**Background**
We supply science kits to a large educational brand, which sells them in shops and to schools and reopens prices every year. It wants a wooden solar-powered rover kit for children from 8 years. The child builds it, puts it in the sun and sees how light turns the wheels. We expect 50,000 kits a year.

Our works cuts, routs, prints and packs wood, card and plastics, and has its own moulding and machining. Regular suppliers cover wire, turned and pressed parts, castings, electrical goods, textiles and packaging.

**Goals**
- Drives straight on a smooth floor at 0.5 m/s or more in full sun, and still starts in half sun.
- Solar supply of 2 V and 0.4 W in full sun, with no battery.
- The drive stays in view, and the child can reverse it by changing the wiring by hand.
- A friendly face looks ahead.
- Built without tools, liquid glue or soldering; no push above 70 N.

**Constraints**
- Built size within 125 mm long, 155 mm wide and 150 mm high; mass under 110 g.
- No loose piece longer than 125 mm, to suit the range's bag.
- Nothing but the wheels within 3 mm of the floor.
- The wiring connection takes a 100 N thumb press. The face takes a 10 N knock from the front.
- A wheel held or turned by hand may put 0.015 N·m on the driven axle; nothing may break.
- Dry indoor use and fair-weather outdoor use; a sunny window sill can reach 50 °C.
- EN 71 and ASTM F963 toy safety.
- Cost aim: US$3.50 per bagged kit, ex works.

---

**What 0.4 W of sun must move**

1. **Rolling load.** I plan for 85 g, or 0.83 N. With a rolling resistance of 5%, the rover needs about 0.04 N at the floor. This is small, but half sun gives only half the current, so starting decides the drive.

2. **Two panels in parallel.** Each panel is 45 mm square and gives 2 V and 0.2 W. In parallel they give 2 V and 0.4 W. In series they would give more volts but half the current, and a motor starts on current. One 90 x 45 mm panel across the middle would roof over the wiring. Two panels leave a 50 mm gap for a hand.

3. **One spur pair, 5.5 to 1.** A small RF-300 solar motor gives about 1.4 mN·m stalled on the panels' 0.22 A.
   - Driving the axle directly in half sun, it would give about 0.62 mN·m. On an 18.5 mm wheel radius that is 0.034 N, too little to start.
   - Through 10 and 55 teeth at 85% efficiency, the same torque gives 0.16 N.
   - In full sun, 1,750 rpm / 5.5 x π x 37 mm gives 0.62 m/s.
   - More ratio would need a second pair or a larger gear. At module 0.5, 65 teeth would leave 1.8 mm to the floor; 55 leave 4.3 mm.

**A body that packs flat and takes a thumb**

4. **Flat plywood with tabs.** Routed solid blocks would be heavier and slower to make. Screws would add pieces and a screwdriver. Tabbed sheets pack flat, and the longest piece is the 113 mm wing. Laser cutting serves the cost aim: it needs no tool for ten different outlines, and the slots can follow each batch's measured thickness. Slots are 0.1 mm shorter and 0.04 mm narrower than their tabs.

5. **3 mm sheet, set by the shelf.** The wiring terminal sits on a shelf that spans from the neck posts to the wing, 49 mm apart. A 100 N press lands 6.5 mm ahead of the wing's middle, so the posts carry 100 x 6.5 / 49 = 13 N. At the rear edge of the motor window that makes 485 N·mm on two strips, 10.1 mm wide together, or 32 MPa. A 2 mm sheet would see 72 MPa, too much for light plywood.

6. **Neck and head.** Two posts, 16 mm deep, carry a box of face, two cheeks, top and floor. A 10 N knock has a 59 mm lever to the posts' shelf slots: 590 N·mm on 225 mm³ is 2.6 MPa. The shelf ties the posts to the wing, so the foot tabs don't hold the neck alone.

7. **V-shaped wing.** One crosswise sheet lifts both panels to 80 mm above the floor, over the wheels and clear of the terminal. A pad on each tip gives the panel's tape a flat seat.

**Holding a round motor without a screw**

8. **Two windows and a piece of foam.** A strap or bracket would need screws. Instead, the 24.4 mm can lies on the two upper edges of a 22.89 mm long window in the base. Its crown stands in a window in the shelf, with 0.7 mm of room for the shelf to bend. A 2 mm foam tape under the shelf keeps the can down and stops it turning.

9. **Teeth that forgive wood.** The window also sets the gear centres. If it is 0.05 mm too long, the motor sinks 0.07 mm; a sheet 0.1 mm thicker lifts it 0.1 mm. The centres are therefore opened by 0.1 mm to 16.35 mm, the gear's tips are lengthened and its teeth thinned by 0.16 mm. I estimate that the pair tolerates 0.25 mm either way. The pinion is 5.5 mm long against a 2 mm gear, so the axle may float 0.4 mm each way.

**Hubs pushed on plain wire**

10. **Axles.** Under the thumb load a front wheel carries about 29 N, 14.6 mm outside its rail. That is 420 N·mm on a 2 mm rod, or 535 MPa. Soft wire would stay bent, so the axle is hard-drawn. It turns in 2.2 mm holes in the rails; at this load and speed a bush would only add cost.

11. **Grip.** Knurled or stepped axles would hold better but cost an operation each. Plain wire serves the price. Each hub has a 2.05 mm guide, then a short 1.92 mm grip. With the wire at 1.974 to 2 mm and the bore within 0.032 mm, the fit is 0.022 to 0.112 mm tight. Grip lengths of 1 to 1.8 mm keep the estimated push for each single hub at 40 to 50 N.

12. **Wheel and stop in one.** A separate collar, pushed home by its wheel, would need 40 + 25 = 65 N, and about 78 N at the tightest fit: 8 N too much. Each wheel's hub therefore runs on to 0.4 mm from the rail and keeps the axle in place itself. Four equal wheels need one mould. The wheel covers the axle's end.

**Wiring a child can change**

13. **Press terminal.** Twisted wires would work loose. A bought two-pole terminal joins both red panel leads with one motor lead, and both black ones with the other. Swapping the motor's leads reverses the rover. All six leads stay on the chassis, and none crosses a moving joint.

**Making**

- Base, rails, posts, shelf, wing, pads, cheeks, head top and head floor: laser-cut 3 mm plywood. The face is engraved in the same job.
- Wheels in PP, gear in acetal, pinion in PA6: injection moulded. The core pin sets the grip bore.
- Axles: galvanised, hard-drawn spring steel wire, straightened, cut to 90 mm and chamfered.
- Tapes: foam cut on a steel-rule die.
- Bought: motor with a 10.5 mm plain shaft, panels and motor with leads, and terminal.

**Assembly**

1. Stand an axle on the bench beside the head top, which is 29 mm deep. Push the gear down, short hub first, until its disc meets that edge.
2. Slip on the rails and press them up into the base, the gear rising through its slot.
3. Add the rear axle. Push on the wheels until the axles stop in their hubs; this leaves 0.8 mm of side play.
4. Press the pinion flush with the shaft's end and lay the motor in its window.
5. Press in the wing. Join shelf, motor tape and posts, pass the motor leads up through the shelf, and press the group down.
6. Build the head and press it on the posts.
7. Add pads, tapes, terminal and panels, then clamp the leads.

For service, a lever frees any lead. To reach the motor, free all leads, peel off the terminal, and pull off head and neck.

**Check against the brief**

- Volume, 50,000 a year: not shown yet. It takes 700,000 plywood pieces and 200,000 wheels; laser hours and mould cavities must be worked out.
- Straight running at 0.5 m/s: the axles are parallel, and 0.62 m/s is calculated; to be tested.
- Start in half sun: 0.16 N against 0.04 N; to be tested.
- Supply, 2 V and 0.4 W: 2 x 0.2 W just reaches it by rating. Panels lose power as they warm, so measure them in full sun; a shortfall needs larger ones.
- Drive in view, reversible by hand, face ahead: met.
- No tools, liquid glue or soldering: met.
- Push of 70 N: to be tested. By estimate a wheel needs about 40 N, and 78 x 40 / 65 = 48 N at the tightest fit. The gear needs 50 to 60 N, the pinion about 40 N. High friction adds to all three. The push on the plywood tabs isn't worked out. The pushes on wheels, gear, pinion and tabs must be measured at their tightest fits and stay within 70 N.
- Size: met, at 111.5 x 140 x 133.5 mm.
- Mass: met, at about 85 g estimated.
- Longest loose piece: met, 113 mm.
- Floor clearance: met in normal use, 4.3 mm under the gear. A 100 N press bends the axle and may leave just under 3 mm. This stays open: it needs a smaller gear or thicker axle, unless the buyer exempts the press.
- Thumb press, 100 N: to be tested. The shelf's 32 MPa must be set against the chosen plywood's bending strength, and it should bend about 0.5 mm of its 0.7 mm. Both sums take a central press; one on a lever's end loads one strip more and has yet to be calculated.
- Knock, 10 N: low stress in the posts; the grip of the tabs is to be tested.
- Axle torque, 0.015 N·m: to be tested. It puts only 1.1 N on a tooth. A new gear should hold about 20 mN·m on the axle and a new wheel 17, but relaxed and at 50 °C only about 6.6 and 5.4, so either may slip. The panels' own stall torque is 6.5, so a wheel held by hand in hot sun may slip too. If slipping loosens a hub, the axle needs knurled seats.
- Dry use indoors and out, up to 50 °C: to be tested, including cracks at the hubs' weld lines.
- EN 71 and ASTM F963: to be tested, with attention to the open gears and small pieces.
- Cost: not costed; quotes and labour must be totalled against US$3.50 before release. Untooled plywood, plain wire, one mould for all wheels and the absence of screws serve it.

Three more weak spots remain open. A hard fall can dent the motor's seat; if the gears then fail a drop test, the seat must be reinforced. The window must be checked on each plywood batch. The motor's shaft is longer than the 8 mm stock one and has to be ordered.

design.py (build123d, millimetres) builds the pieces and their assembly, and ends with product, the parts list, where each made piece names the folder of its shop programs. Its other words: bodies: what moves as one, the first standing still; joins: how the copies of a body hold; joints: a tree, each at 0 in the pose drawn; couples: gears, screws, belts and cables; rolls: how it runs on the floor; cables: drawn only; order: each copy with the way it comes from, and how far; show: about six seconds of the product at work; along: threaded on before the wire is fixed; yearly: how many are made in a year; spec: the ratings, loads, sizes and flows of such a product; drives: what moves each axis; tolerances: datums, sizes and fits that matter, by piece.

FILE: design.py
"""Solar lunar rover kit: a push-fit plywood chassis, two solar panels, and one motor geared 5.5 to 1 to the front axle."""

import math

from build123d import *


# The rover drives toward -y, +x is its left, and y = 0 is the front axle.

# Plywood and its tab joints
PLY = 3  # the slots follow the thickness that the batch measures
TAB = 8
WIDE_TAB = 10
GRIP = 0.1  # a slot is so much shorter than its tab
SLOT_W = PLY - 0.04  # pinches the tab's faces
CLEAR = 0.3  # between edges that must not bear
LEAD_IN = 0.4  # chamfer on tabs and notches
CORNER_R = 3

# Axles
WHEEL_R = 18.5
WHEELBASE = 60
AXLE_Z = WHEEL_R
AXLE_D = 2
AXLE_UNDER = 0.026  # the wire is bought to size or at most so much under it
AXLE_L = 90
AXLE_CHAMFER = 0.3
AXLE_HOLE = 2.2  # running fit in the rails
SIDE_PLAY = 0.8

# Hub bores on the plain 2 mm wire: a close guide, then a short grip. Each hub goes on by hand.
GUIDE_BORE, PRESS_BORE, BORE_CHAMFER = 2.05, 1.92, 0.3
PRESS_LIMIT = 0.032  # either way on the grip's diameter, set by the core pin
WHEEL_GRIP = 1.8  # 40 N to push on
GEAR_GRIP = 1  # 50 N under two thumbs for the gear, 40 N for the pinion

# Base and rails
BASE_W, BASE_L, BASE_R = 55, 104, 4
BASE_FRONT = -28
BASE_TOP = 27.5
BASE_UNDER = BASE_TOP - PLY
RAIL_X = 22
LOBE_W, LOBE_H, LOBE_R = 11, 12, 2
RAIL_WAIST = 5  # depth between the lobes

# Spur pair: module 0.5, 20 degrees. The contact ratio is 1.4; the pair runs free and keeps contact with its centres 0.25 off either way.
MODULE, PRESSURE_ANGLE = 0.5, 20
PINION_TEETH, GEAR_TEETH = 10, 55
RATIO = GEAR_TEETH / PINION_TEETH
SHIFT = 0.3  # plus on the pinion, minus on the gear
PINION_ADDENDUM, GEAR_ADDENDUM, TIP_CLEARANCE = 1, 1.2, 0.5  # in modules
PINION_UNDERCUT = 0.12  # at the root of each flank, where the gear's long tips pass
TOOTH_ROOT_R = 0.3 * MODULE
MESH_PLAY = 0.1  # added to the centre distance
GEAR_THINNING = 0.16  # backlash, taken off the gear's teeth
MESH_ANGLE = 54  # from the axle up and back to the motor
CENTRES = MODULE * (PINION_TEETH + GEAR_TEETH) / 2 + MESH_PLAY
GEAR_X, GEAR_W = 15, 2
GEAR_HUB_D, GEAR_HUB_IN, GEAR_HUB_OUT = 5, 2, 0.6
GEAR_SLOT_W, GEAR_SLOT_L = GEAR_W + 2, 29
PINION_L = 5.5

# Motor: the standard RF-300 can, 24.4 x 12.3, with a long plain 2 mm shaft
MOTOR_D, MOTOR_L, MOTOR_EDGE_R = 24.4, 12.3, 0.9
MOTOR_CAP, MOTOR_SEAM = 2.5, 0.2
MOTOR_BOSS_D, MOTOR_BOSS_H, MOTOR_BUSH_D, MOTOR_BOSS_R = 6, 1.2, 4.6, 0.4
MOTOR_REAR_BOSS_H = 1.2
MOTOR_HOLE_D, MOTOR_HOLE_R, MOTOR_HOLE_DEPTH = 1.6, 8.5, 2
MOTOR_HOLES, MOTOR_HOLE_TURN = 6, 22
MOTOR_SHAFT_OUT = 10.5
MOTOR_SHAFT_IN = 11
MOTOR_BUSH_PLAY = 0.04
MOTOR_TAG, MOTOR_TAG_H = 1.6, 0.5  # solder tags on the end cap
MOTOR_TAG_ANGLES = (98, 80)  # plus, minus
MOTOR_END_PLAY = 0.2  # the RF-300 can drops into the base's window by its own weight
SHELF_GIVE = 0.7  # the shelf can bend down so far under a thumb before it meets the can
MOTOR_Y = CENTRES * math.cos(math.radians(MESH_ANGLE))
MOTOR_Z = AXLE_Z + CENTRES * math.sin(math.radians(MESH_ANGLE))
PINION_X = MOTOR_L / 2 + MOTOR_SHAFT_OUT - PINION_L  # flush with the shaft's end

# Posts and shelf
POST_X, POST_Y, POST_DEPTH = 10, -17, 16
POST_GAP = 2 * POST_X - PLY
SHELF_H = 15
SHELF_TOP = BASE_TOP + SHELF_H
SHELF_UNDER = SHELF_TOP - PLY
SHELF_W = POST_GAP + 2 * PLY
SHELF_TAIL = 6  # behind the wing

# Wing and pads
WING_Y, WING_H, WING_ANGLE = 32, 46, 56
WING_CROTCH = 18.5  # half width of the level edge between the arms
WING_FOOT_H, WING_TIP_R = 1, 1
WING_TAB_X = 16
PAD_X, PAD_W, PAD_DEPTH = 47.5, 22, 16
PAD_Z = BASE_TOP + WING_H

# Head; heights are from its middle
HEAD_Z, HEAD_H = 100, 25
FACE_W, FACE_R, FACE_TAB = 34, 4, 9
FACE_BACK = -27.5
CHEEK_NOSE, CHEEK_L, CHEEK_CHIN, CHEEK_BACK_H = 2.5, 37, 28, 8
CHEEK_FRONT = FACE_BACK - PLY - CHEEK_NOSE
HEAD_FLOOR_Z, HEAD_TOP_Z = -8, 6.5  # undersides
HEAD_FLOOR_TAB_Y, HEAD_TOP_TAB_Y = POST_Y - FACE_BACK, 12  # behind the face
HEAD_FLOOR_DEPTH = 21
HEAD_TOP_DEPTH = AXLE_L / 2 - GEAR_X - GEAR_W / 2  # stood on edge, the head top is the stop that sets the gear on its axle
POST_H = HEAD_Z + HEAD_FLOOR_Z - BASE_TOP
ANTENNA_X, ANTENNA_Z, ANTENNA_D = 15, 28, 11
STALK_W, STALK_ANGLE = 5, 25

# Lines engraved in the face
LINE_W, LINE_DEPTH = 0.4, 0.3
VISOR_W, VISOR_TOP_W, VISOR_H = 27.5, 24, 14
EYE_X, EYE_D, IRIS_D, PUPIL_D = 7, 11, 6.5, 2.6
ANTENNA_RING_D = 4.6

# Wheel, from its open inboard rim at z = 0
WHEEL_X, WHEEL_W, WHEEL_WALL = 32, 15, 1
DRAFT = 1
BLOCKS, BLOCK_R, BLOCK_H = 20, 18.1, 0.3
BAND_Z, BAND_W, RIBS, RIB_H, RIB_W = 4.8, 2.6, 100, 0.3, 0.6
LUG_Z = BAND_Z + BAND_W
LUG_W, LUG_TOP, LUG_CHAMFER, LUG_SWEEP = 2.8, 14.2, 1.3, 30
CARCASS_R, SHOULDER_R, SIDEWALL_Z = 17.2, 3, 13.4
RING_R, WINDOW_R, BOSS_R, SPOKE_T = 12.4, 10.8, 5.1, 1.5
SPOKES, SPOKE_W, WINDOW_CORNER_R = 6, 1.9, 0.8
SPOKE_RIB_W, SPOKE_RIB_H = 1, 1.5  # behind each spoke
PIT_D, PIT_CIRCLE_R, PIT_DEPTH = 1.3, 3.7, 0.5
HEX_R, HEX_GROOVE = 2.3, 0.6
HUB_D, HUB_ROOT_R = 5.2, 0.4
HUB_PROUD = WHEEL_X - RAIL_X - PLY / 2 - SIDE_PLAY / 2  # the hub runs on to the rail and keeps the axle in place
HUB_FLOOR = AXLE_L / 2 - WHEEL_X  # the axle stops on it
HUB_MOUTH_D, HUB_GUIDE_Z = 2.6, 6  # the mouth tapers to the guide, which starts under the ribbed band
FRONT_WHEEL_TURN, REAR_WHEEL_TURN = -5, -17

# Solar panels and foam tape
PANEL, PANEL_T, PANEL_EDGE_R = 45, 2.5, 1.8
PANEL_Y = 37
CELLS, CELL_W, CELL_L, CELL_PITCH, CELL_T = 4, 8.4, 39, 10.2, 0.3
FINGERS, FINGER_W, FINGER_PITCH = 5, 0.2, 1.6
SOLDER_PAD_D, SOLDER_PAD_T, SOLDER_PAD_X, SOLDER_PAD_Y = 4, 0.1, 16, 7  # plus is the pad toward +y
TAPE_T, TAPE_R = 1, 1
PANEL_TAPE_W, PANEL_TAPE_DEPTH = 17, 15
MOTOR_TAPE_W, MOTOR_TAPE_DEPTH, MOTOR_TAPE_T = 12, 5, 2  # under the shelf, squeezed by up to two thirds: it keeps the can on its seat and from turning
PANEL_Z = PAD_Z + PLY + TAPE_T

# Press terminal, CH-2 type
TERMINAL_Y = 30.5
TERMINAL_L, TERMINAL_H, TERMINAL_EDGE_R = 20, 9.5, 0.5
POLE_W, POLE_PITCH, POLE_WEB = 6.5, 10, 14
TERMINAL_HOLE_D = 3  # its unused screw hole
ENTRY_W, ENTRY_H, ENTRY_Z, ENTRY_DEPTH = 3, 3.6, 6.7, 4
LEVER_L, LEVER_W, LEVER_T = 19, 6.5, 1.5
LEVER_HIGH, LEVER_DIP, LEVER_LOW = 16, 13, 15
LEVER_STEM_W, LEVER_STEM_SPAN, LEVER_STEM_GAP = 4.4, 16, 1.5
TERMINAL_TAPE_W, TERMINAL_TAPE_DEPTH = 27, 19
TERMINAL_Z = SHELF_TOP + TAPE_T

# Leads
PANEL_LEAD_D, MOTOR_LEAD_D = 1.2, 1

ON_FLOOR = (Align.CENTER, Align.CENTER, Align.MIN)
UPWARD = (Align.CENTER, Align.MIN)
DOWNWARD = (Align.CENTER, Align.MAX)


def tan(degrees):
    return math.tan(math.radians(degrees))


def polar(radius, degrees):
    return radius * math.cos(math.radians(degrees)), radius * math.sin(math.radians(degrees))


def tab(length):
    """Corners of a tab that points along +y from the origin, one sheet high."""
    half = length / 2
    return [(-half, 0), (half, 0), (half, PLY - LEAD_IN), (half - LEAD_IN, PLY), (LEAD_IN - half, PLY), (-half, PLY - LEAD_IN)]


def ring(radius, width):
    with BuildSketch() as band:
        Circle(radius + width / 2)
        Circle(radius - width / 2, mode=Mode.SUBTRACT)
    return band.sketch


def can_chord(z):
    """Length of the RF-300 can's section at height z."""
    return 2 * math.sqrt((MOTOR_D / 2) ** 2 - (z - MOTOR_Z) ** 2)


MOTOR_SEAT_L = can_chord(BASE_TOP)  # the can lies on the two upper edges of the base's window, as in a vee
SHELF_WINDOW_L = can_chord(SHELF_UNDER - SHELF_GIVE)


def make_base():
    with BuildPart() as base:
        with BuildSketch():
            with Locations((0, BASE_FRONT)):
                RectangleRounded(BASE_W, BASE_L, BASE_R, align=UPWARD)
            with Locations((0, WHEELBASE / 2)), GridLocations(2 * RAIL_X, WHEELBASE, 2, 2):
                Rectangle(SLOT_W, TAB - GRIP, mode=Mode.SUBTRACT)
            with Locations((-POST_X, POST_Y), (POST_X, POST_Y)):
                Rectangle(SLOT_W, TAB - GRIP, mode=Mode.SUBTRACT)
            with Locations((-WING_TAB_X, WING_Y), (WING_TAB_X, WING_Y)):
                Rectangle(WIDE_TAB - GRIP, SLOT_W, mode=Mode.SUBTRACT)
            with Locations((0, MOTOR_Y)):
                Rectangle(MOTOR_L + MOTOR_END_PLAY, MOTOR_SEAT_L, mode=Mode.SUBTRACT)
            with Locations((GEAR_X, 0)):
                Rectangle(GEAR_SLOT_W, GEAR_SLOT_L, mode=Mode.SUBTRACT)
        extrude(amount=PLY)
    return base.part


def make_rail():
    """The origin is the front axle's hole."""
    top = BASE_UNDER - AXLE_Z
    with BuildPart() as rail:
        with BuildSketch() as outline:
            with Locations((WHEELBASE / 2, top)):
                Rectangle(WHEELBASE, RAIL_WAIST, align=DOWNWARD)
            with Locations((0, top), (WHEELBASE, top)):
                Rectangle(LOBE_W, LOBE_H, align=DOWNWARD)
            fillet(outline.vertices().filter_by(lambda v: v.Y < top - 1), LOBE_R)
            with Locations((0, top), (WHEELBASE, top)):
                Polygon(*tab(TAB), align=None)
            with Locations((0, 0), (WHEELBASE, 0)):
                Circle(AXLE_HOLE / 2, mode=Mode.SUBTRACT)
        extrude(amount=PLY)
    return rail.part


def make_post():
    """The origin is the middle of the shoulder that stands on the base."""
    with BuildPart() as post:
        with BuildSketch():
            Rectangle(POST_DEPTH, POST_H, align=UPWARD)
            Polygon(*tab(TAB), align=None, rotation=180)
            with Locations((0, POST_H)):
                Polygon(*tab(TAB), align=None)  # into the head floor
            with Locations((0, SHELF_H - PLY / 2)):
                Rectangle(TAB - GRIP, SLOT_W, mode=Mode.SUBTRACT)
        extrude(amount=PLY)
    return post.part


def make_shelf():
    """The origin lies over the front axle."""
    front, behind_posts = POST_Y - POST_DEPTH / 2, POST_Y + POST_DEPTH / 2 + CLEAR
    rear = WING_Y + PLY / 2 + SHELF_TAIL
    with BuildPart() as shelf:
        with BuildSketch():
            with Locations((0, front)):
                Rectangle(POST_GAP, behind_posts - front, align=UPWARD)
            with Locations((0, behind_posts)):
                Rectangle(SHELF_W, rear - behind_posts, align=UPWARD)
            with Locations((0, POST_Y)), PolarLocations(POST_GAP / 2, 2):
                Polygon(*tab(TAB), align=None, rotation=-90)
            with Locations((0, WING_Y)), GridLocations(SHELF_W - PLY, 0, 2, 1):
                Rectangle(PLY, SLOT_W, mode=Mode.SUBTRACT)  # the neck that drops into the wing's notch
            with Locations((0, MOTOR_Y)):
                Rectangle(MOTOR_L + 2 * CLEAR, SHELF_WINDOW_L, mode=Mode.SUBTRACT)
        extrude(amount=PLY)
    return shelf.part


def make_wing():
    """The origin is the middle of the edge that stands on the base."""
    foot, notch = BASE_W / 2, (POST_GAP - GRIP) / 2
    outer = foot + (WING_H - WING_FOOT_H - 2 * WING_TIP_R) / tan(WING_ANGLE)
    inner = WING_CROTCH + (WING_H - SHELF_H) / tan(WING_ANGLE)
    with BuildPart() as wing:
        with BuildSketch() as outline:
            Polygon((0, 0), (foot, 0), (foot, WING_FOOT_H), (outer, WING_H - 2 * WING_TIP_R), (outer, WING_H), (inner, WING_H), (WING_CROTCH, SHELF_H),
                    (notch + LEAD_IN, SHELF_H), (notch, SHELF_H - LEAD_IN), (notch, SHELF_H - PLY), (0, SHELF_H - PLY), align=None)
            fillet(outline.vertices().group_by(Axis.X)[-1], WING_TIP_R)
            with Locations((WING_TAB_X, 0)):
                Polygon(*tab(WIDE_TAB), align=None, rotation=180)
            with Locations((PAD_X, WING_H)):
                Polygon(*tab(WIDE_TAB), align=None)
            mirror(about=Plane.YZ)
        extrude(amount=PLY)
    return wing.part


def make_pad():
    with BuildPart() as pad:
        with BuildSketch():
            Rectangle(PAD_W, PAD_DEPTH)
            Rectangle(WIDE_TAB - GRIP, SLOT_W, mode=Mode.SUBTRACT)
        extrude(amount=PLY)
    return pad.part


def face_lines():
    """Middle lines of the engraved visor, eyes and antennae."""
    corner, top = VISOR_TOP_W / 2, VISOR_H / 2
    with BuildLine() as lines:
        Line((-corner, top), (corner, top))
        Line((-corner, -top), (corner, -top))
        for side in (-1, 1):
            eye, disc = Vector(side * EYE_X, 0), Vector(side * ANTENNA_X, ANTENNA_Z)
            ThreePointArc((side * corner, -top), (side * VISOR_W / 2, 0), (side * corner, top))
            for centre, d in ((eye, EYE_D), (eye, IRIS_D), (eye, PUPIL_D), (disc, ANTENNA_RING_D), (disc, PUPIL_D)):
                CenterArc(centre, d / 2, 0, 360)
            for angle in range(0, 360, 90):
                Line(eye + polar(IRIS_D / 2, angle), eye + polar(EYE_D / 2, angle))
            Line(disc - polar(ANTENNA_RING_D / 2, 90 - side * STALK_ANGLE), (side * (ANTENNA_X - (ANTENNA_Z - top) * tan(STALK_ANGLE)), top))
    return lines.edges()


def make_face_plate():
    """The origin is the middle of the face's back."""
    with BuildPart() as face:
        with BuildSketch():
            RectangleRounded(FACE_W, HEAD_H, FACE_R)
            with PolarLocations(FACE_W / 2, 2):
                Polygon(*tab(FACE_TAB), align=None, rotation=-90)
            for side in (-1, 1):
                with Locations((side * ANTENNA_X, ANTENNA_Z)):
                    Circle(ANTENNA_D / 2)
                    Rectangle(STALK_W, ANTENNA_Z, align=DOWNWARD, rotation=-side * STALK_ANGLE)
        extrude(amount=PLY)
        with BuildSketch(Plane.XY.offset(PLY)):
            for line in face_lines():
                if line.is_closed:
                    with Locations(line.arc_center):
                        add(ring(line.radius, LINE_W))
                else:
                    SlotArc(line, LINE_W)
        extrude(amount=-LINE_DEPTH, mode=Mode.SUBTRACT)
    return face.part


def make_cheek():
    """The origin is the middle of the front edge."""
    top, face_back = HEAD_H / 2, CHEEK_NOSE + PLY
    with BuildPart() as cheek:
        with BuildSketch() as outline:
            Polygon((0, -top), (CHEEK_CHIN, -top), (CHEEK_L, top - CHEEK_BACK_H), (CHEEK_L, top), (0, top), align=None)
            fillet(outline.vertices(), CORNER_R)
            with Locations((face_back - PLY / 2, 0)):
                Rectangle(SLOT_W, FACE_TAB - GRIP, mode=Mode.SUBTRACT)
            with Locations((face_back + HEAD_FLOOR_TAB_Y, HEAD_FLOOR_Z + PLY / 2), (face_back + HEAD_TOP_TAB_Y, HEAD_TOP_Z + PLY / 2)):
                Rectangle(TAB - GRIP, SLOT_W, mode=Mode.SUBTRACT)
        extrude(amount=PLY)
    return cheek.part


def make_head_top():
    """The origin lies on the face's back, on the centre line."""
    with BuildPart() as plate:
        with BuildSketch():
            with Locations((0, CLEAR)):
                Rectangle(FACE_W, HEAD_TOP_DEPTH, align=UPWARD)
            with Locations((0, HEAD_TOP_TAB_Y)), PolarLocations(FACE_W / 2, 2):
                Polygon(*tab(TAB), align=None, rotation=-90)
        extrude(amount=PLY)
    return plate.part


def make_head_floor():
    """The origin lies on the face's back, on the centre line."""
    with BuildPart() as plate:
        with BuildSketch():
            with Locations((0, CLEAR)):
                Rectangle(FACE_W, HEAD_FLOOR_DEPTH, align=UPWARD)
            with Locations((0, HEAD_FLOOR_TAB_Y)), PolarLocations(FACE_W / 2, 2):
                Polygon(*tab(TAB), align=None, rotation=-90)
            with Locations((-POST_X, HEAD_FLOOR_TAB_Y), (POST_X, HEAD_FLOOR_TAB_Y)):
                Rectangle(SLOT_W, TAB - GRIP, mode=Mode.SUBTRACT)  # for the posts
        extrude(amount=PLY)
    return plate.part


def make_axle():
    with BuildPart() as axle:
        Cylinder(AXLE_D / 2, AXLE_L)
        chamfer(axle.edges().filter_by(GeomType.CIRCLE), AXLE_CHAMFER)
    return axle.part


def circles(part, d):
    return part.edges().filter_by(GeomType.CIRCLE).filter_by(lambda e: math.isclose(e.radius, d / 2))


def hub_bore(length, grip):
    """A through bore from z = 0: lead-in, guide, and the grip just short of the chamfer at its far end."""
    guide_r, grip_r, grip_end = GUIDE_BORE / 2, PRESS_BORE / 2, length - BORE_CHAMFER
    with BuildPart() as bore:
        with BuildSketch(Plane.XZ):
            Polygon((0, 0), (guide_r + BORE_CHAMFER, 0), (guide_r, BORE_CHAMFER), (guide_r, grip_end - grip - BORE_CHAMFER), (grip_r, grip_end - grip),
                    (grip_r, grip_end), (grip_r + BORE_CHAMFER, length), (0, length), align=None)
        revolve(axis=Axis.Z)
    return bore.part


def spur_outline(teeth, shift, addendum, mate_addendum, thinning=0, undercut=0):
    """Involute teeth, the first one along +x."""
    pitch_r = MODULE * teeth / 2
    base_r = pitch_r * math.cos(math.radians(PRESSURE_ANGLE))
    root_r, tip_r = pitch_r + MODULE * (shift - mate_addendum - TIP_CLEARANCE), pitch_r + MODULE * (shift + addendum)

    def involute(r):
        angle = math.acos(min(base_r / r, 1))
        return math.degrees(math.tan(angle) - angle)

    def half_tooth(r):
        return math.degrees((math.pi / 2 + 2 * shift * tan(PRESSURE_ANGLE) - thinning / MODULE) / teeth) + involute(pitch_r) - involute(r)

    start_r = max(base_r, root_r + 2 * TOOTH_ROOT_R)
    half_root = half_tooth(root_r) - math.degrees(undercut / root_r)
    radii = [start_r + (tip_r - start_r) * k / 4 for k in range(5)]
    with BuildSketch() as outline:
        with BuildLine():
            for k in range(teeth):
                middle, step = 360 * k / teeth, 360 / teeth
                for side in (-1, 1):
                    Spline(*[polar(r, middle + side * half_tooth(r)) for r in radii])
                    Line(polar(root_r, middle + side * half_root), polar(start_r, middle + side * half_tooth(start_r)))
                CenterArc((0, 0), tip_r, middle - half_tooth(tip_r), 2 * half_tooth(tip_r))
                CenterArc((0, 0), root_r, middle + half_root, step - 2 * half_root)
        make_face()
        fillet(outline.vertices().filter_by(lambda v: math.isclose(math.hypot(v.X, v.Y), root_r, abs_tol=1e-4)), TOOTH_ROOT_R)
    return outline.sketch


def make_gear():
    """The toothed disc stands on z = 0; the long side of the hub is below it."""
    hub_l = GEAR_HUB_IN + GEAR_W + GEAR_HUB_OUT
    with BuildPart() as gear:
        extrude(spur_outline(GEAR_TEETH, -SHIFT, GEAR_ADDENDUM, PINION_ADDENDUM, thinning=GEAR_THINNING), GEAR_W, dir=(0, 0, 1))
        with Locations((0, 0, -GEAR_HUB_IN)):
            Cylinder(GEAR_HUB_D / 2, hub_l, align=ON_FLOOR)
        fillet(circles(gear, GEAR_HUB_D).sort_by(Axis.Z)[1:3], HUB_ROOT_R)
        with Locations(Pos(0, 0, GEAR_W + GEAR_HUB_OUT) * Rot(180, 0, 0)):
            add(hub_bore(hub_l, GEAR_GRIP), mode=Mode.SUBTRACT)
    return gear.part


def make_pinion():
    with BuildPart() as pinion:
        extrude(spur_outline(PINION_TEETH, SHIFT, PINION_ADDENDUM, GEAR_ADDENDUM, undercut=PINION_UNDERCUT), PINION_L, dir=(0, 0, 1))
        add(hub_bore(PINION_L, GEAR_GRIP), mode=Mode.SUBTRACT)
    return pinion.part


def wheel_room():
    """The hollow of the wheel, without its hub."""
    rim_r, band_r, side_z = BLOCK_R - BLOCK_H - WHEEL_WALL, CARCASS_R - WHEEL_WALL, SIDEWALL_Z - WHEEL_WALL
    shoulder_r, ring_r = band_r - (side_z - LUG_Z) * tan(DRAFT), RING_R - WHEEL_WALL
    with BuildPart() as room:
        with BuildSketch(Plane.XZ) as section:
            Polygon((0, 0), (rim_r, 0), (band_r, LUG_Z), (shoulder_r, side_z), (ring_r, side_z), (WINDOW_R + 0.3, WHEEL_W - SPOKE_T), (0, WHEEL_W - SPOKE_T), align=None)
            fillet(section.vertices().sort_by_distance((shoulder_r, side_z))[0], SHOULDER_R - WHEEL_WALL)
        revolve(axis=Axis.Z)
    return room.part


def wheel_lug():
    """One shoulder lug along +x; over the sidewall it sweeps to one side and runs out at the ring."""
    outer_r, half = BLOCK_R - (LUG_TOP - LUG_Z) * tan(DRAFT), LUG_W / 2
    knee_r, inner_r = CARCASS_R - WHEEL_WALL, RING_R + 0.6
    sweep = (knee_r - RING_R) * tan(LUG_SWEEP)
    with BuildPart() as lug:
        with BuildSketch(Plane.XZ):
            Polygon((inner_r, LUG_Z), (BLOCK_R, LUG_Z), (outer_r, LUG_TOP - LUG_CHAMFER), (outer_r - LUG_CHAMFER, LUG_TOP), (CARCASS_R - SHOULDER_R, LUG_TOP), (inner_r, SIDEWALL_Z - 0.2), align=None)
        revolve(axis=Axis.Z)
        with BuildSketch(Plane.XY.offset(LUG_Z)):
            Polygon((WHEEL_R, -half), (WHEEL_R, half), (knee_r, half), (RING_R - 1, sweep + half / 2), (RING_R - 1, sweep - half / 2), (knee_r, -half), align=None)
        extrude(amount=WHEEL_W - LUG_Z, taper=DRAFT, mode=Mode.INTERSECT)
    return lug.part


def wheel_block():
    """One low tread block of the inboard band, along +x."""
    with BuildPart() as block:
        with BuildSketch(Plane.XZ):
            Polygon((CARCASS_R, 0), (BLOCK_R - BAND_Z * tan(DRAFT), 0), (BLOCK_R, BAND_Z), (CARCASS_R, BAND_Z), align=None)
        revolve(axis=Axis.Z)
        with BuildSketch(Plane.XY.offset(BAND_Z)):
            with Locations((BLOCK_R, 0)):
                Rectangle(LUG_W, LUG_W)
        extrude(amount=-BAND_Z, taper=DRAFT, mode=Mode.INTERSECT)
    return block.part


def wheel_window():
    """The opening between two spokes, along +y."""
    apex = SPOKE_W / 2 / math.sin(math.pi / SPOKES)
    with BuildSketch() as window:
        Polygon(*[(side * (y - apex) * tan(180 / SPOKES), y) for side, y in ((-1, BOSS_R), (1, BOSS_R), (1, RING_R), (-1, RING_R))], align=None)
        Circle(WINDOW_R, mode=Mode.INTERSECT)
        fillet(window.vertices(), WINDOW_CORNER_R)
    return window.sketch


def wheel_rib():
    """The rib behind the spoke along +x, from the hub to the shoulder."""
    with BuildPart() as rib:
        with BuildSketch(Plane.XY.offset(WHEEL_W - SPOKE_T)):
            with Locations((AXLE_D, 0)):
                Rectangle(CARCASS_R, SPOKE_RIB_W, align=(Align.MIN, Align.CENTER))
        extrude(amount=-SPOKE_RIB_H, taper=DRAFT)
        add(wheel_room(), mode=Mode.INTERSECT)
    return rib.part


def make_wheel():
    """A thin cup with a three-band tread; the spoked face is at z = WHEEL_W."""
    low_r, root_r = BLOCK_R - BLOCK_H, WHEEL_R - RIB_H
    shoulder_r = CARCASS_R - (SIDEWALL_Z - LUG_Z) * tan(DRAFT)
    with BuildPart() as wheel:
        with BuildSketch(Plane.XZ) as section:
            Polygon((0, 0), (low_r - BAND_Z * tan(DRAFT), 0), (low_r, BAND_Z), (root_r, BAND_Z), (root_r, LUG_Z), (CARCASS_R, LUG_Z),
                    (shoulder_r, SIDEWALL_Z), (RING_R + 0.2, SIDEWALL_Z), (RING_R, WHEEL_W), (0, WHEEL_W), align=None)
            fillet(section.vertices().sort_by_distance((shoulder_r, SIDEWALL_Z))[0], SHOULDER_R)
        revolve(axis=Axis.Z)
        with BuildSketch(Plane.XY.offset(BAND_Z)):
            with PolarLocations(WHEEL_R, RIBS):
                Rectangle(2 * RIB_H, RIB_W, align=(Align.MAX, Align.CENTER))
        extrude(amount=BAND_W)
        lug, block = wheel_lug(), wheel_block()
        with PolarLocations(0, BLOCKS):
            add(lug)
        with PolarLocations(0, BLOCKS, start_angle=180 / BLOCKS):
            add(block)
        add(wheel_room(), mode=Mode.SUBTRACT)
        window = wheel_window()
        with BuildSketch(Plane.XY.offset(WHEEL_W)):
            with PolarLocations(0, SPOKES):
                add(window)
        extrude(amount=-SPOKE_T, mode=Mode.SUBTRACT)
        with BuildSketch(Plane.XY.offset(WHEEL_W)):
            with PolarLocations(PIT_CIRCLE_R, SPOKES, start_angle=90):
                Circle(PIT_D / 2)
            RegularPolygon(HEX_R, 6, rotation=90)
            RegularPolygon(HEX_R - HEX_GROOVE, 6, rotation=90, mode=Mode.SUBTRACT)
        extrude(amount=-PIT_DEPTH, mode=Mode.SUBTRACT)
        with BuildSketch(Plane.XY.offset(-HUB_PROUD)):
            Circle(HUB_D / 2)
        extrude(amount=HUB_PROUD + WHEEL_W - SPOKE_T, taper=-DRAFT / 2)
        fillet(wheel.edges().filter_by(GeomType.CIRCLE).filter_by(lambda e: e.is_closed and e.radius < HUB_D and math.isclose(e.arc_center.Z, WHEEL_W - SPOKE_T)), HUB_ROOT_R)
        rib = wheel_rib()
        with PolarLocations(0, SPOKES):
            add(rib)
        grip_z = HUB_FLOOR - AXLE_CHAMFER - WHEEL_GRIP
        with BuildSketch(Plane.XZ):
            Polygon((0, -HUB_PROUD), (HUB_MOUTH_D / 2, -HUB_PROUD), (GUIDE_BORE / 2, HUB_GUIDE_Z), (GUIDE_BORE / 2, grip_z - BORE_CHAMFER),
                    (PRESS_BORE / 2, grip_z), (PRESS_BORE / 2, HUB_FLOOR), (0, HUB_FLOOR), align=None)
        revolve(axis=Axis.Z, mode=Mode.SUBTRACT)
    return wheel.part


def make_panel_tape():
    with BuildPart() as tape:
        with BuildSketch():
            RectangleRounded(PANEL_TAPE_W, PANEL_TAPE_DEPTH, TAPE_R)
        extrude(amount=TAPE_T)
    return tape.part


def make_terminal_tape():
    with BuildPart() as tape:
        with BuildSketch():
            RectangleRounded(TERMINAL_TAPE_W, TERMINAL_TAPE_DEPTH, TAPE_R)
        extrude(amount=TAPE_T)
    return tape.part


def make_motor_tape():
    with BuildPart() as tape:
        with BuildSketch():
            RectangleRounded(MOTOR_TAPE_W, MOTOR_TAPE_DEPTH, TAPE_R)
        extrude(amount=MOTOR_TAPE_T)
    return tape.part


def make_motor():
    """The can's front lies on z = 0, and the shaft points to +z."""
    radius, seam = MOTOR_D / 2, MOTOR_CAP - MOTOR_L
    with BuildPart() as motor:
        with Locations((0, 0, -MOTOR_L)):
            Cylinder(radius, MOTOR_L, align=ON_FLOOR)
        fillet(motor.edges().sort_by(Axis.Z)[-1], MOTOR_EDGE_R)
        with BuildSketch(Plane.XY.offset(seam)):
            add(ring(radius, 2 * MOTOR_SEAM))
        extrude(amount=MOTOR_SEAM, mode=Mode.SUBTRACT)
        with Locations((0, 0, -MOTOR_L - MOTOR_REAR_BOSS_H)):
            Cylinder(MOTOR_BOSS_D / 2, MOTOR_REAR_BOSS_H + MOTOR_L + MOTOR_BOSS_H, align=ON_FLOOR)
        fillet(circles(motor, MOTOR_BOSS_D).sort_by(Axis.Z)[-2:], MOTOR_BOSS_R)
        with Locations((0, 0, MOTOR_BOSS_H)):
            CounterBoreHole((AXLE_D + MOTOR_BUSH_PLAY) / 2, MOTOR_BUSH_D / 2, MOTOR_SEAM, MOTOR_BOSS_H + MOTOR_SHAFT_IN)
        with PolarLocations(MOTOR_HOLE_R, MOTOR_HOLES, start_angle=MOTOR_HOLE_TURN):
            Hole(MOTOR_HOLE_D / 2, MOTOR_HOLE_DEPTH)
        with Locations(*[Rot(0, 0, angle) * Pos(radius, 0, MOTOR_CAP / 2 - MOTOR_L) for angle in MOTOR_TAG_ANGLES]):
            Box(2 * MOTOR_TAG_H, MOTOR_TAG, MOTOR_TAG)
    return motor.part


def make_motor_shaft():
    with BuildPart() as shaft:
        with Locations((0, 0, -MOTOR_SHAFT_IN)):
            Cylinder(AXLE_D / 2, MOTOR_SHAFT_IN + MOTOR_SHAFT_OUT, align=ON_FLOOR)
        chamfer(shaft.edges().sort_by(Axis.Z)[-1], AXLE_CHAMFER)
    return shaft.part


def make_panel():
    """Board and epoxy; the back lies on z = 0, with the solder pads toward -x."""
    with BuildPart() as panel:
        Box(PANEL, PANEL, PANEL_T, align=ON_FLOOR)
        fillet(panel.edges().group_by(Axis.Z)[-1], PANEL_EDGE_R)
        with BuildSketch(Plane.XY.offset(PANEL_T)):
            with GridLocations(CELL_PITCH, 0, CELLS, 1):
                Rectangle(CELL_W, CELL_L)
        extrude(amount=-CELL_T, mode=Mode.SUBTRACT)
        with Locations((-SOLDER_PAD_X, -SOLDER_PAD_Y), (-SOLDER_PAD_X, SOLDER_PAD_Y)):
            Cylinder(SOLDER_PAD_D / 2, SOLDER_PAD_T, align=ON_FLOOR, mode=Mode.SUBTRACT)
    return panel.part


def make_panel_cells():
    with BuildPart() as cells:
        with BuildSketch(Plane.XY.offset(PANEL_T)):
            with GridLocations(CELL_PITCH, 0, CELLS, 1):
                Rectangle(CELL_W, CELL_L)
        extrude(amount=-CELL_T)
        add(make_panel_conductors(), mode=Mode.SUBTRACT)
    return cells.part


def make_panel_conductors():
    with BuildPart() as conductors:
        with BuildSketch(Plane.XY.offset(PANEL_T)):
            with GridLocations(CELL_PITCH, 0, CELLS, 1), GridLocations(FINGER_PITCH, 0, FINGERS, 1):
                Rectangle(FINGER_W, CELL_L)
        extrude(amount=-CELL_T / 2)
        with Locations((-SOLDER_PAD_X, -SOLDER_PAD_Y), (-SOLDER_PAD_X, SOLDER_PAD_Y)):
            Cylinder(SOLDER_PAD_D / 2, SOLDER_PAD_T, align=ON_FLOOR)
    return conductors.part


def terminal_lever():
    """A saddle-shaped press lever on its two stems, for one pole along x."""
    half = LEVER_L / 2
    crest = [(-half, LEVER_HIGH), (1, LEVER_DIP), (half, LEVER_LOW)]
    with BuildPart() as lever:
        with BuildSketch(Plane.XZ):
            with BuildLine():
                top = ThreePointArc(*crest)
                under = ThreePointArc(*[(x, z - LEVER_T) for x, z in crest])
                Line(top @ 0, under @ 0)
                Line(top @ 1, under @ 1)
            make_face()
        extrude(amount=LEVER_W, both=True)
        with BuildSketch():
            SlotOverall(LEVER_L, LEVER_W)
        extrude(amount=LEVER_HIGH, mode=Mode.INTERSECT)
        with BuildSketch(Plane.XZ):
            with BuildLine():
                middle = ThreePointArc(*[(x, z - LEVER_T / 2) for x, z in crest])
                Polyline(middle @ 0, (-half, TERMINAL_H), (half, TERMINAL_H), middle @ 1)
            make_face()
            Rectangle(LEVER_STEM_SPAN, LEVER_HIGH, align=UPWARD, mode=Mode.INTERSECT)
            Rectangle(LEVER_STEM_GAP, LEVER_HIGH, align=(Align.MAX, Align.MIN), mode=Mode.SUBTRACT)
        extrude(amount=LEVER_STEM_W / 2, both=True)
    return lever.part


def make_terminal():
    """Two poles along x, each with a wire entry at both ends; the underside lies on z = 0."""
    lever = terminal_lever()
    with BuildPart() as terminal:
        with BuildSketch():
            Rectangle(POLE_WEB, POLE_PITCH)
            with GridLocations(0, POLE_PITCH, 1, 2):
                RectangleRounded(TERMINAL_L, POLE_W, TERMINAL_EDGE_R)
            Circle(TERMINAL_HOLE_D / 2, mode=Mode.SUBTRACT)
        extrude(amount=TERMINAL_H)
        with GridLocations(0, POLE_PITCH, 1, 2):
            add(lever)
            with Locations((0, 0, ENTRY_Z)):
                Box(TERMINAL_L, ENTRY_W, ENTRY_H, mode=Mode.SUBTRACT)
    return terminal.part


def make_terminal_spring():
    with BuildPart() as spring:
        Box(TERMINAL_L - 2 * ENTRY_DEPTH, ENTRY_W, ENTRY_H)
    return spring.part


def lengthwise(x, y, z, turn=0):
    """Places a piece with its z along +x: its own x runs rearward and its y upward."""
    return Pos(x, y, z) * Plane.YZ.location * Rot(0, 0, turn)


def crosswise(y, z):
    """Places a sheet across the rover, its underside at y and its top side toward the front."""
    return Pos(0, y, z) * Plane.XZ.location


def outward(side, x, y, turn=0):
    """Places a piece on the axle at y, with its z pointing away from the middle."""
    return lengthwise(side * x, y, AXLE_Z, turn) * Rot(0, 90 - side * 90, 0)


def on_pad(side):
    """Places a panel with its solder pads toward the middle: plus is at the rear on the left, in front on the right."""
    return Pos(side * PAD_X, PANEL_Y, PANEL_Z) * Rot(0, 0, 90 - side * 90)

SIDES = (1, -1)  # left, right
AXLES = ((0, FRONT_WHEEL_TURN), (WHEELBASE, REAR_WHEEL_TURN))

if __name__ == "__main__":
    rail, post, pad, cheek, axle, wheel = make_rail(), make_post(), make_pad(), make_cheek(), make_axle(), make_wheel()
    panel_tape, panel, cells, conductors, spring = make_panel_tape(), make_panel(), make_panel_cells(), make_panel_conductors(), make_terminal_spring()
    assembly = Compound(children=[
        Pos(0, 0, BASE_UNDER) * make_base(),  # Base-1
        *[lengthwise(side * RAIL_X - PLY / 2, 0, AXLE_Z) * rail for side in SIDES],  # Rail
        *[lengthwise(side * POST_X - PLY / 2, POST_Y, BASE_TOP) * post for side in SIDES],  # Post
        Pos(0, 0, SHELF_UNDER) * make_shelf(),  # Shelf-1
        crosswise(WING_Y + PLY / 2, BASE_TOP) * make_wing(),  # Wing-1
        *[Pos(side * PAD_X, WING_Y, PAD_Z) * pad for side in SIDES],  # Pad
        crosswise(FACE_BACK, HEAD_Z) * make_face_plate(),  # Face plate-1
        *[lengthwise(side * (FACE_W + PLY) / 2 - PLY / 2, CHEEK_FRONT, HEAD_Z) * cheek for side in SIDES],  # Cheek
        Pos(0, FACE_BACK, HEAD_Z + HEAD_TOP_Z) * make_head_top(),  # Head top-1
        Pos(0, FACE_BACK, HEAD_Z + HEAD_FLOOR_Z) * make_head_floor(),  # Head floor-1
        *[lengthwise(0, y, AXLE_Z) * axle for y, _ in AXLES],  # Axle
        *[outward(side, WHEEL_X, y, turn) * wheel for y, turn in AXLES for side in SIDES],  # Wheel
        lengthwise(GEAR_X - GEAR_W / 2, 0, AXLE_Z, MESH_ANGLE + 180 / GEAR_TEETH) * make_gear(),  # Gear-1
        lengthwise(PINION_X, MOTOR_Y, MOTOR_Z, MESH_ANGLE + 180) * make_pinion(),  # Pinion-1
        lengthwise(MOTOR_L / 2, MOTOR_Y, MOTOR_Z) * make_motor(),  # Motor-1
        lengthwise(MOTOR_L / 2, MOTOR_Y, MOTOR_Z) * make_motor_shaft(),  # Motor shaft-1
        Pos(0, MOTOR_Y - (SHELF_WINDOW_L + MOTOR_TAPE_DEPTH) / 2, SHELF_UNDER - MOTOR_TAPE_T) * make_motor_tape(),  # Motor tape-1
        *[Pos(side * PAD_X, WING_Y, PAD_Z + PLY) * panel_tape for side in SIDES],  # Panel tape
        *[on_pad(side) * panel for side in SIDES],  # Panel
        *[on_pad(side) * cells for side in SIDES],  # Panel cells
        *[on_pad(side) * conductors for side in SIDES],  # Panel conductors
        Pos(0, TERMINAL_Y, SHELF_TOP) * make_terminal_tape(),  # Terminal tape-1
        Pos(0, TERMINAL_Y, TERMINAL_Z) * make_terminal(),  # Terminal-1
        *[Pos(0, TERMINAL_Y - side * POLE_PITCH / 2, TERMINAL_Z + ENTRY_Z) * spring for side in SIDES],  # Terminal spring
    ])


def lead(d, finish, points, leaves, enters):
    """A lead through points, with its way out of the first and into the last."""
    ways = [leaves, *[list((Vector(b) - Vector(a)).normalized()) for a, b in zip(points, points[2:])], enters]
    return {"d": d, "finish": finish, "through": [["chassis", list(point), list(way)] for point, way in zip(points, ways)]}


def panel_lead(side, pole, loop):
    """From a solder pad under a panel to the terminal's left end; pole -1 is plus (red, the terminal's front), 1 is minus (black, its rear)."""
    start = tuple((on_pad(side) * Pos(-SOLDER_PAD_X, -pole * SOLDER_PAD_Y)).position)
    y, z = TERMINAL_Y + pole * POLE_PITCH / 2, TERMINAL_Z + ENTRY_Z - side * ENTRY_H / 5
    return lead(PANEL_LEAD_D, LEAD_COLOURS[pole], [start, *loop, (TERMINAL_L / 2, y, z), (TERMINAL_L / 2 - ENTRY_DEPTH, y, z)], (0, 0, -1), (-1, 0, 0))


def motor_lead(pole, loop):
    """From a tag on the motor's end cap to the terminal's right end."""
    out = polar(1, MOTOR_TAG_ANGLES[pole > 0])
    start = Vector((MOTOR_CAP - MOTOR_L) / 2, MOTOR_Y, MOTOR_Z) + Vector(0, *out) * (MOTOR_D / 2 + MOTOR_TAG_H)
    y, z = TERMINAL_Y + pole * POLE_PITCH / 2, TERMINAL_Z + ENTRY_Z
    return lead(MOTOR_LEAD_D, LEAD_COLOURS[pole], [tuple(start), *loop, (-TERMINAL_L / 2, y, z), (ENTRY_DEPTH - TERMINAL_L / 2, y, z)], (-0.6, 0, 0.8), (1, 0, 0))


def plywood(folder):
    return {"folder": folder, "material": "plywood", "finish": "maple"}


def gripping(z):
    """Limits of a hub's grip, whose middle lies at z."""
    return {"features": [{"at": [PRESS_BORE / 2, 0, z], "size": [-PRESS_LIMIT, PRESS_LIMIT]}]}


LEAD_COLOURS = {-1: "red plastic", 1: "black plastic"}
MOTOR_NAME = "small brushed DC solar motor RF-300, can 24.4 x 12.3, plain shaft 2 x 10.5, 3 V, 3500 rpm, 0.022 A idle, 0.35 A stalled, with leads"
PANEL_NAME = "small solar panel 2 V 0.2 W, 45 x 45 x 2.5, epoxy, with leads"
TERMINAL_NAME = "press terminal block, CH-2 type, 20 x 16.5 x 16, two poles, spring clamp, 10 A"
UP, DOWN, LEFT, RIGHT = [0, 0, 1], [0, 0, -1], [1, 0, 0], [-1, 0, 0]

product = {
    "name": "Wooden solar lunar rover kit",
    "yearly": 50000,
    "pieces": {
        "Base": plywood("base"),
        "Rail": plywood("rail"),
        "Post": plywood("post"),
        "Shelf": plywood("shelf"),
        "Wing": plywood("wing"),
        "Pad": plywood("pad"),
        "Face plate": plywood("face_plate"),
        "Cheek": plywood("cheek"),
        "Head top": plywood("head_top"),
        "Head floor": plywood("head_floor"),
        "Axle": {"folder": "axle", "material": "spring steel", "finish": "pre-galvanised steel"},  # hard-drawn wire, bought bright-coated on the coil
        "Wheel": {"folder": "wheel", "material": "PP", "finish": "black plastic"},
        "Gear": {"folder": "gear", "material": "acetal (POM)", "finish": "#ff7f0a plastic"},
        "Pinion": {"folder": "pinion", "material": "PA6", "finish": "white plastic"},
        "Panel tape": {"folder": "panel_tape", "material": "foam", "finish": "white foam"},
        "Terminal tape": {"folder": "terminal_tape", "material": "foam", "finish": "white foam"},
        "Motor tape": {"folder": "motor_tape", "material": "foam", "finish": "white foam"},
        "Motor": {"bought": MOTOR_NAME, "material": "steel", "finish": "zinc steel", "grams": 21.6},
        "Motor shaft": {"bought": MOTOR_NAME, "material": "steel", "finish": "steel", "grams": 0.6},
        "Panel": {"bought": PANEL_NAME, "material": "fibreglass and epoxy", "finish": "black plastic", "grams": 6},
        "Panel cells": {"bought": PANEL_NAME, "material": "silicon", "finish": "#22305a plastic", "grams": 0.9},
        "Panel conductors": {"bought": PANEL_NAME, "material": "tinned copper", "finish": "tinned", "grams": 0.2},
        "Terminal": {"bought": TERMINAL_NAME, "material": "PA6", "finish": "white plastic", "grams": 1.6},
        "Terminal spring": {"bought": TERMINAL_NAME, "material": "spring steel", "finish": "tinned", "grams": 0.4},
    },
    "bodies": {
        "chassis": ["Base-1"],
        "front axle": ["Axle-1", "Gear-1", "Wheel-1", "Wheel-2"],
        "rear axle": ["Axle-2", "Wheel-3", "Wheel-4"],
        "rotor": ["Motor shaft-1", "Pinion-1"],
    },
    "joins": [
        *[[copy, "Base-1", "press"] for copy in ("Rail-1", "Rail-2", "Post-1", "Post-2", "Wing-1")],
        *[["Motor tape-1", copy, "glue"] for copy in ("Shelf-1", "Motor-1")],  # the tape sticks by itself
        *[["Shelf-1", copy, "press"] for copy in ("Post-1", "Post-2", "Wing-1")],
        *[[f"Post-{k}", "Head floor-1", "press"] for k in (1, 2)],
        *[[plate, f"Cheek-{k}", "press"] for plate in ("Face plate-1", "Head top-1", "Head floor-1") for k in (1, 2)],
        *[["Wing-1", f"Pad-{k}", "press"] for k in (1, 2)],
        *[[f"Panel tape-{k}", f"{piece}-{k}", "glue"] for piece in ("Pad", "Panel") for k in (1, 2)],  # the tape sticks by itself
        *[[f"Panel cells-{k}", f"Panel-{k}", "glue"] for k in (1, 2)],  # potted in the epoxy by the panel's maker
        *[["Terminal tape-1", copy, "glue"] for copy in ("Shelf-1", "Wing-1", "Terminal-1")],  # the tape sticks by itself
        *[["Axle-1", copy, "press"] for copy in ("Gear-1", "Wheel-1", "Wheel-2")],
        *[["Axle-2", copy, "press"] for copy in ("Wheel-3", "Wheel-4")],
        ["Motor shaft-1", "Pinion-1", "press"],
    ],
    "tolerances": {
        "Axle": {"features": [{"at": [AXLE_D / 2, 0, 0], "size": [-AXLE_UNDER, 0]}]},
        "Wheel": gripping(HUB_FLOOR - AXLE_CHAMFER - WHEEL_GRIP / 2),
        "Gear": gripping(BORE_CHAMFER + GEAR_GRIP / 2 - GEAR_HUB_IN),
        "Pinion": gripping(PINION_L - BORE_CHAMFER - GEAR_GRIP / 2),
    },
    "joints": [
        {"name": "front axle", "type": "hinge", "on": "chassis", "moves": "front axle", "at": [0, 0, AXLE_Z], "axis": LEFT},
        {"name": "rear axle", "type": "hinge", "on": "chassis", "moves": "rear axle", "at": [0, WHEELBASE, AXLE_Z], "axis": LEFT},
        {"name": "rotor", "type": "hinge", "on": "chassis", "moves": "rotor", "at": [MOTOR_L / 2, MOTOR_Y, MOTOR_Z], "axis": LEFT},
    ],
    "couples": [{"follows": "rotor", "drive": "front axle", "ratio": -RATIO, "between": ["Pinion-1", "Gear-1"]}],  # it is the rotor that drives the axle
    # The motor gives 0.5 mN m at 1750 rpm on 2.2 V (0.62 m/s), and 1.4 mN m stalled on the panels' 0.22 A; the gears pass on 85%.
    "drives": [{"joint": "front axle", "by": ["Motor-1", "Motor shaft-1"], "rated": 0.0023, "peak": 0.0065, "speed": 1900, "brake": False}],
    "rolls": {"along": [0, -1, 0], "wheels": [["front axle", "Wheel-1"], ["front axle", "Wheel-2"], ["rear axle", "Wheel-3"], ["rear axle", "Wheel-4"]], "driven_by": "front axle"},
    # One rail: both panels in parallel, 2 V and 0.2 A in full sun (2.4 V open, 0.22 A shorted), joined in the terminal.
    # Its one load is the motor (0.022 A idle, 0.09 A working): red leads in the front pole, black leads in the rear pole.
    # There is no driver, sensor or switch: shade stops the rover, or a lever frees a lead. Swapped motor leads reverse it.
    "cables": [
        panel_lead(1, -1, [(30, 40.5, 71.5), (28.5, 35, 66), (29.5, 29, 59.5), (33, 21.5, 51.5), (33, 17.5, 44), (29, 16, 39.5), (23, 16, 38.5), (17.5, 18, 41.5), (14.5, 23, 47)]),
        panel_lead(1, 1, [(33.5, 33, 71.5), (34.5, 39, 67.5), (30.5, 43, 60), (22, 39.5, 53), (16, 36, 50)]),
        panel_lead(-1, -1, [(-27.5, 27, 70.5), (-7.5, 19, 58), (3.5, 16.5, 52.5), (10.5, 16, 50.5), (15, 19, 50.5), (14.5, 23.5, 51)]),
        panel_lead(-1, 1, [(-28.5, 44, 69), (-14, 44, 53.5), (4.5, 46.5, 49.5), (13, 46.5, 50.5), (17.5, 42.5, 51.5), (15.5, 37, 51.5)]),
        motor_lead(-1, [(-11, 10, 48), (-27, 14, 48), (-35.5, 17, 47), (-39.5, 21, 44.5), (-38, 25.5, 41.5), (-32, 27, 40.5), (-25, 26, 43.5), (-17, 25.5, 49)]),
        motor_lead(1, [(-12, 15, 46), (-27, 21.5, 46), (-36, 24, 46.5), (-41, 25.5, 50), (-40.5, 27, 55), (-34.5, 27.5, 57.5), (-26, 28.5, 55), (-17.5, 34, 51.5)]),
    ],
    "order": [
        {"put": ["Base-1"]},
        {"group": "running gear", "steps": [
            {"put": ["Axle-1"]},  # stands on the bench, beside the head top on its edge
            {"put": ["Gear-1"], "from": RIGHT, "travel": 65},  # short hub first, thumbs on the disc, until the disc lands on the head top
            {"put": ["Rail-1"], "from": LEFT, "travel": 30},
            {"put": ["Rail-2"], "from": RIGHT, "travel": 30},
        ]},
        {"put": ["@running gear"], "from": DOWN, "travel": 15},  # the gear rises through its slot, and the rails stop on their shoulders
        {"put": ["Axle-2"], "from": RIGHT, "travel": 75},
        {"put": ["Wheel-1", "Wheel-3"], "from": LEFT, "travel": 25},  # until the axle stops on the hub's floor
        {"put": ["Wheel-2", "Wheel-4"], "from": RIGHT, "travel": 25},
        {"group": "motor", "steps": [
            {"put": ["Motor-1", "Motor shaft-1"]},
            {"put": ["Pinion-1"], "from": LEFT, "travel": 20},  # with the rear boss on the bench, until a flat sheet laid on it meets the shaft's end
        ]},
        {"put": ["@motor"], "from": UP, "travel": 20},  # laid in, not pressed
        {"put": ["Wing-1"], "from": UP, "travel": 25},
        {"group": "neck", "steps": [
            {"put": ["Shelf-1"]},
            {"put": ["Motor tape-1"], "from": DOWN, "travel": 10},  # flush with the window's front edge
            {"put": ["Post-1"], "from": LEFT, "travel": 10},
            {"put": ["Post-2"], "from": RIGHT, "travel": 10},
        ]},
        {"put": ["@neck"], "from": UP, "travel": 25},  # the motor's leads go up through the shelf's window first
        {"group": "head", "steps": [
            {"put": ["Cheek-2"]},
            {"put": ["Face plate-1"], "from": LEFT, "travel": 45},
            {"put": ["Head top-1", "Head floor-1"], "from": LEFT, "travel": 45},
            {"put": ["Cheek-1"], "from": LEFT, "travel": 10},
        ]},
        {"put": ["@head"], "from": UP, "travel": 15},
        {"put": ["Pad-1", "Pad-2"], "from": UP, "travel": 10},
        {"put": ["Panel tape-1", "Panel tape-2", "Terminal tape-1"], "from": UP, "travel": 10},
        {"put": ["Terminal-1", "Terminal spring-1", "Terminal spring-2"], "from": UP, "travel": 20},
        {"put": ["Panel-1", "Panel cells-1", "Panel conductors-1"], "from": UP, "travel": 10},
        {"put": ["Panel-2", "Panel cells-2", "Panel conductors-2"], "from": UP, "travel": 10},
    ],
    "show": [{"move": {"front axle": 720}, "seconds": 6, "steady": True}],
    "spec": {
        "grams": 85,
        "volts": 2,
        "watts": 0.4,
        "loads": [
            {"joint": "front axle", "newton_metres": 0.015},
            {"on": "Terminal-1", "newtons": 100, "way": DOWN, "at": [0, TERMINAL_Y - POLE_PITCH / 2, TERMINAL_Z + LEVER_DIP]},  # a thumb on the front lever
            {"on": "Face plate-1", "newtons": 10, "way": [0, 1, 0], "at": [0, FACE_BACK - PLY, HEAD_Z]},  # a knock on the head
        ],
    },
}
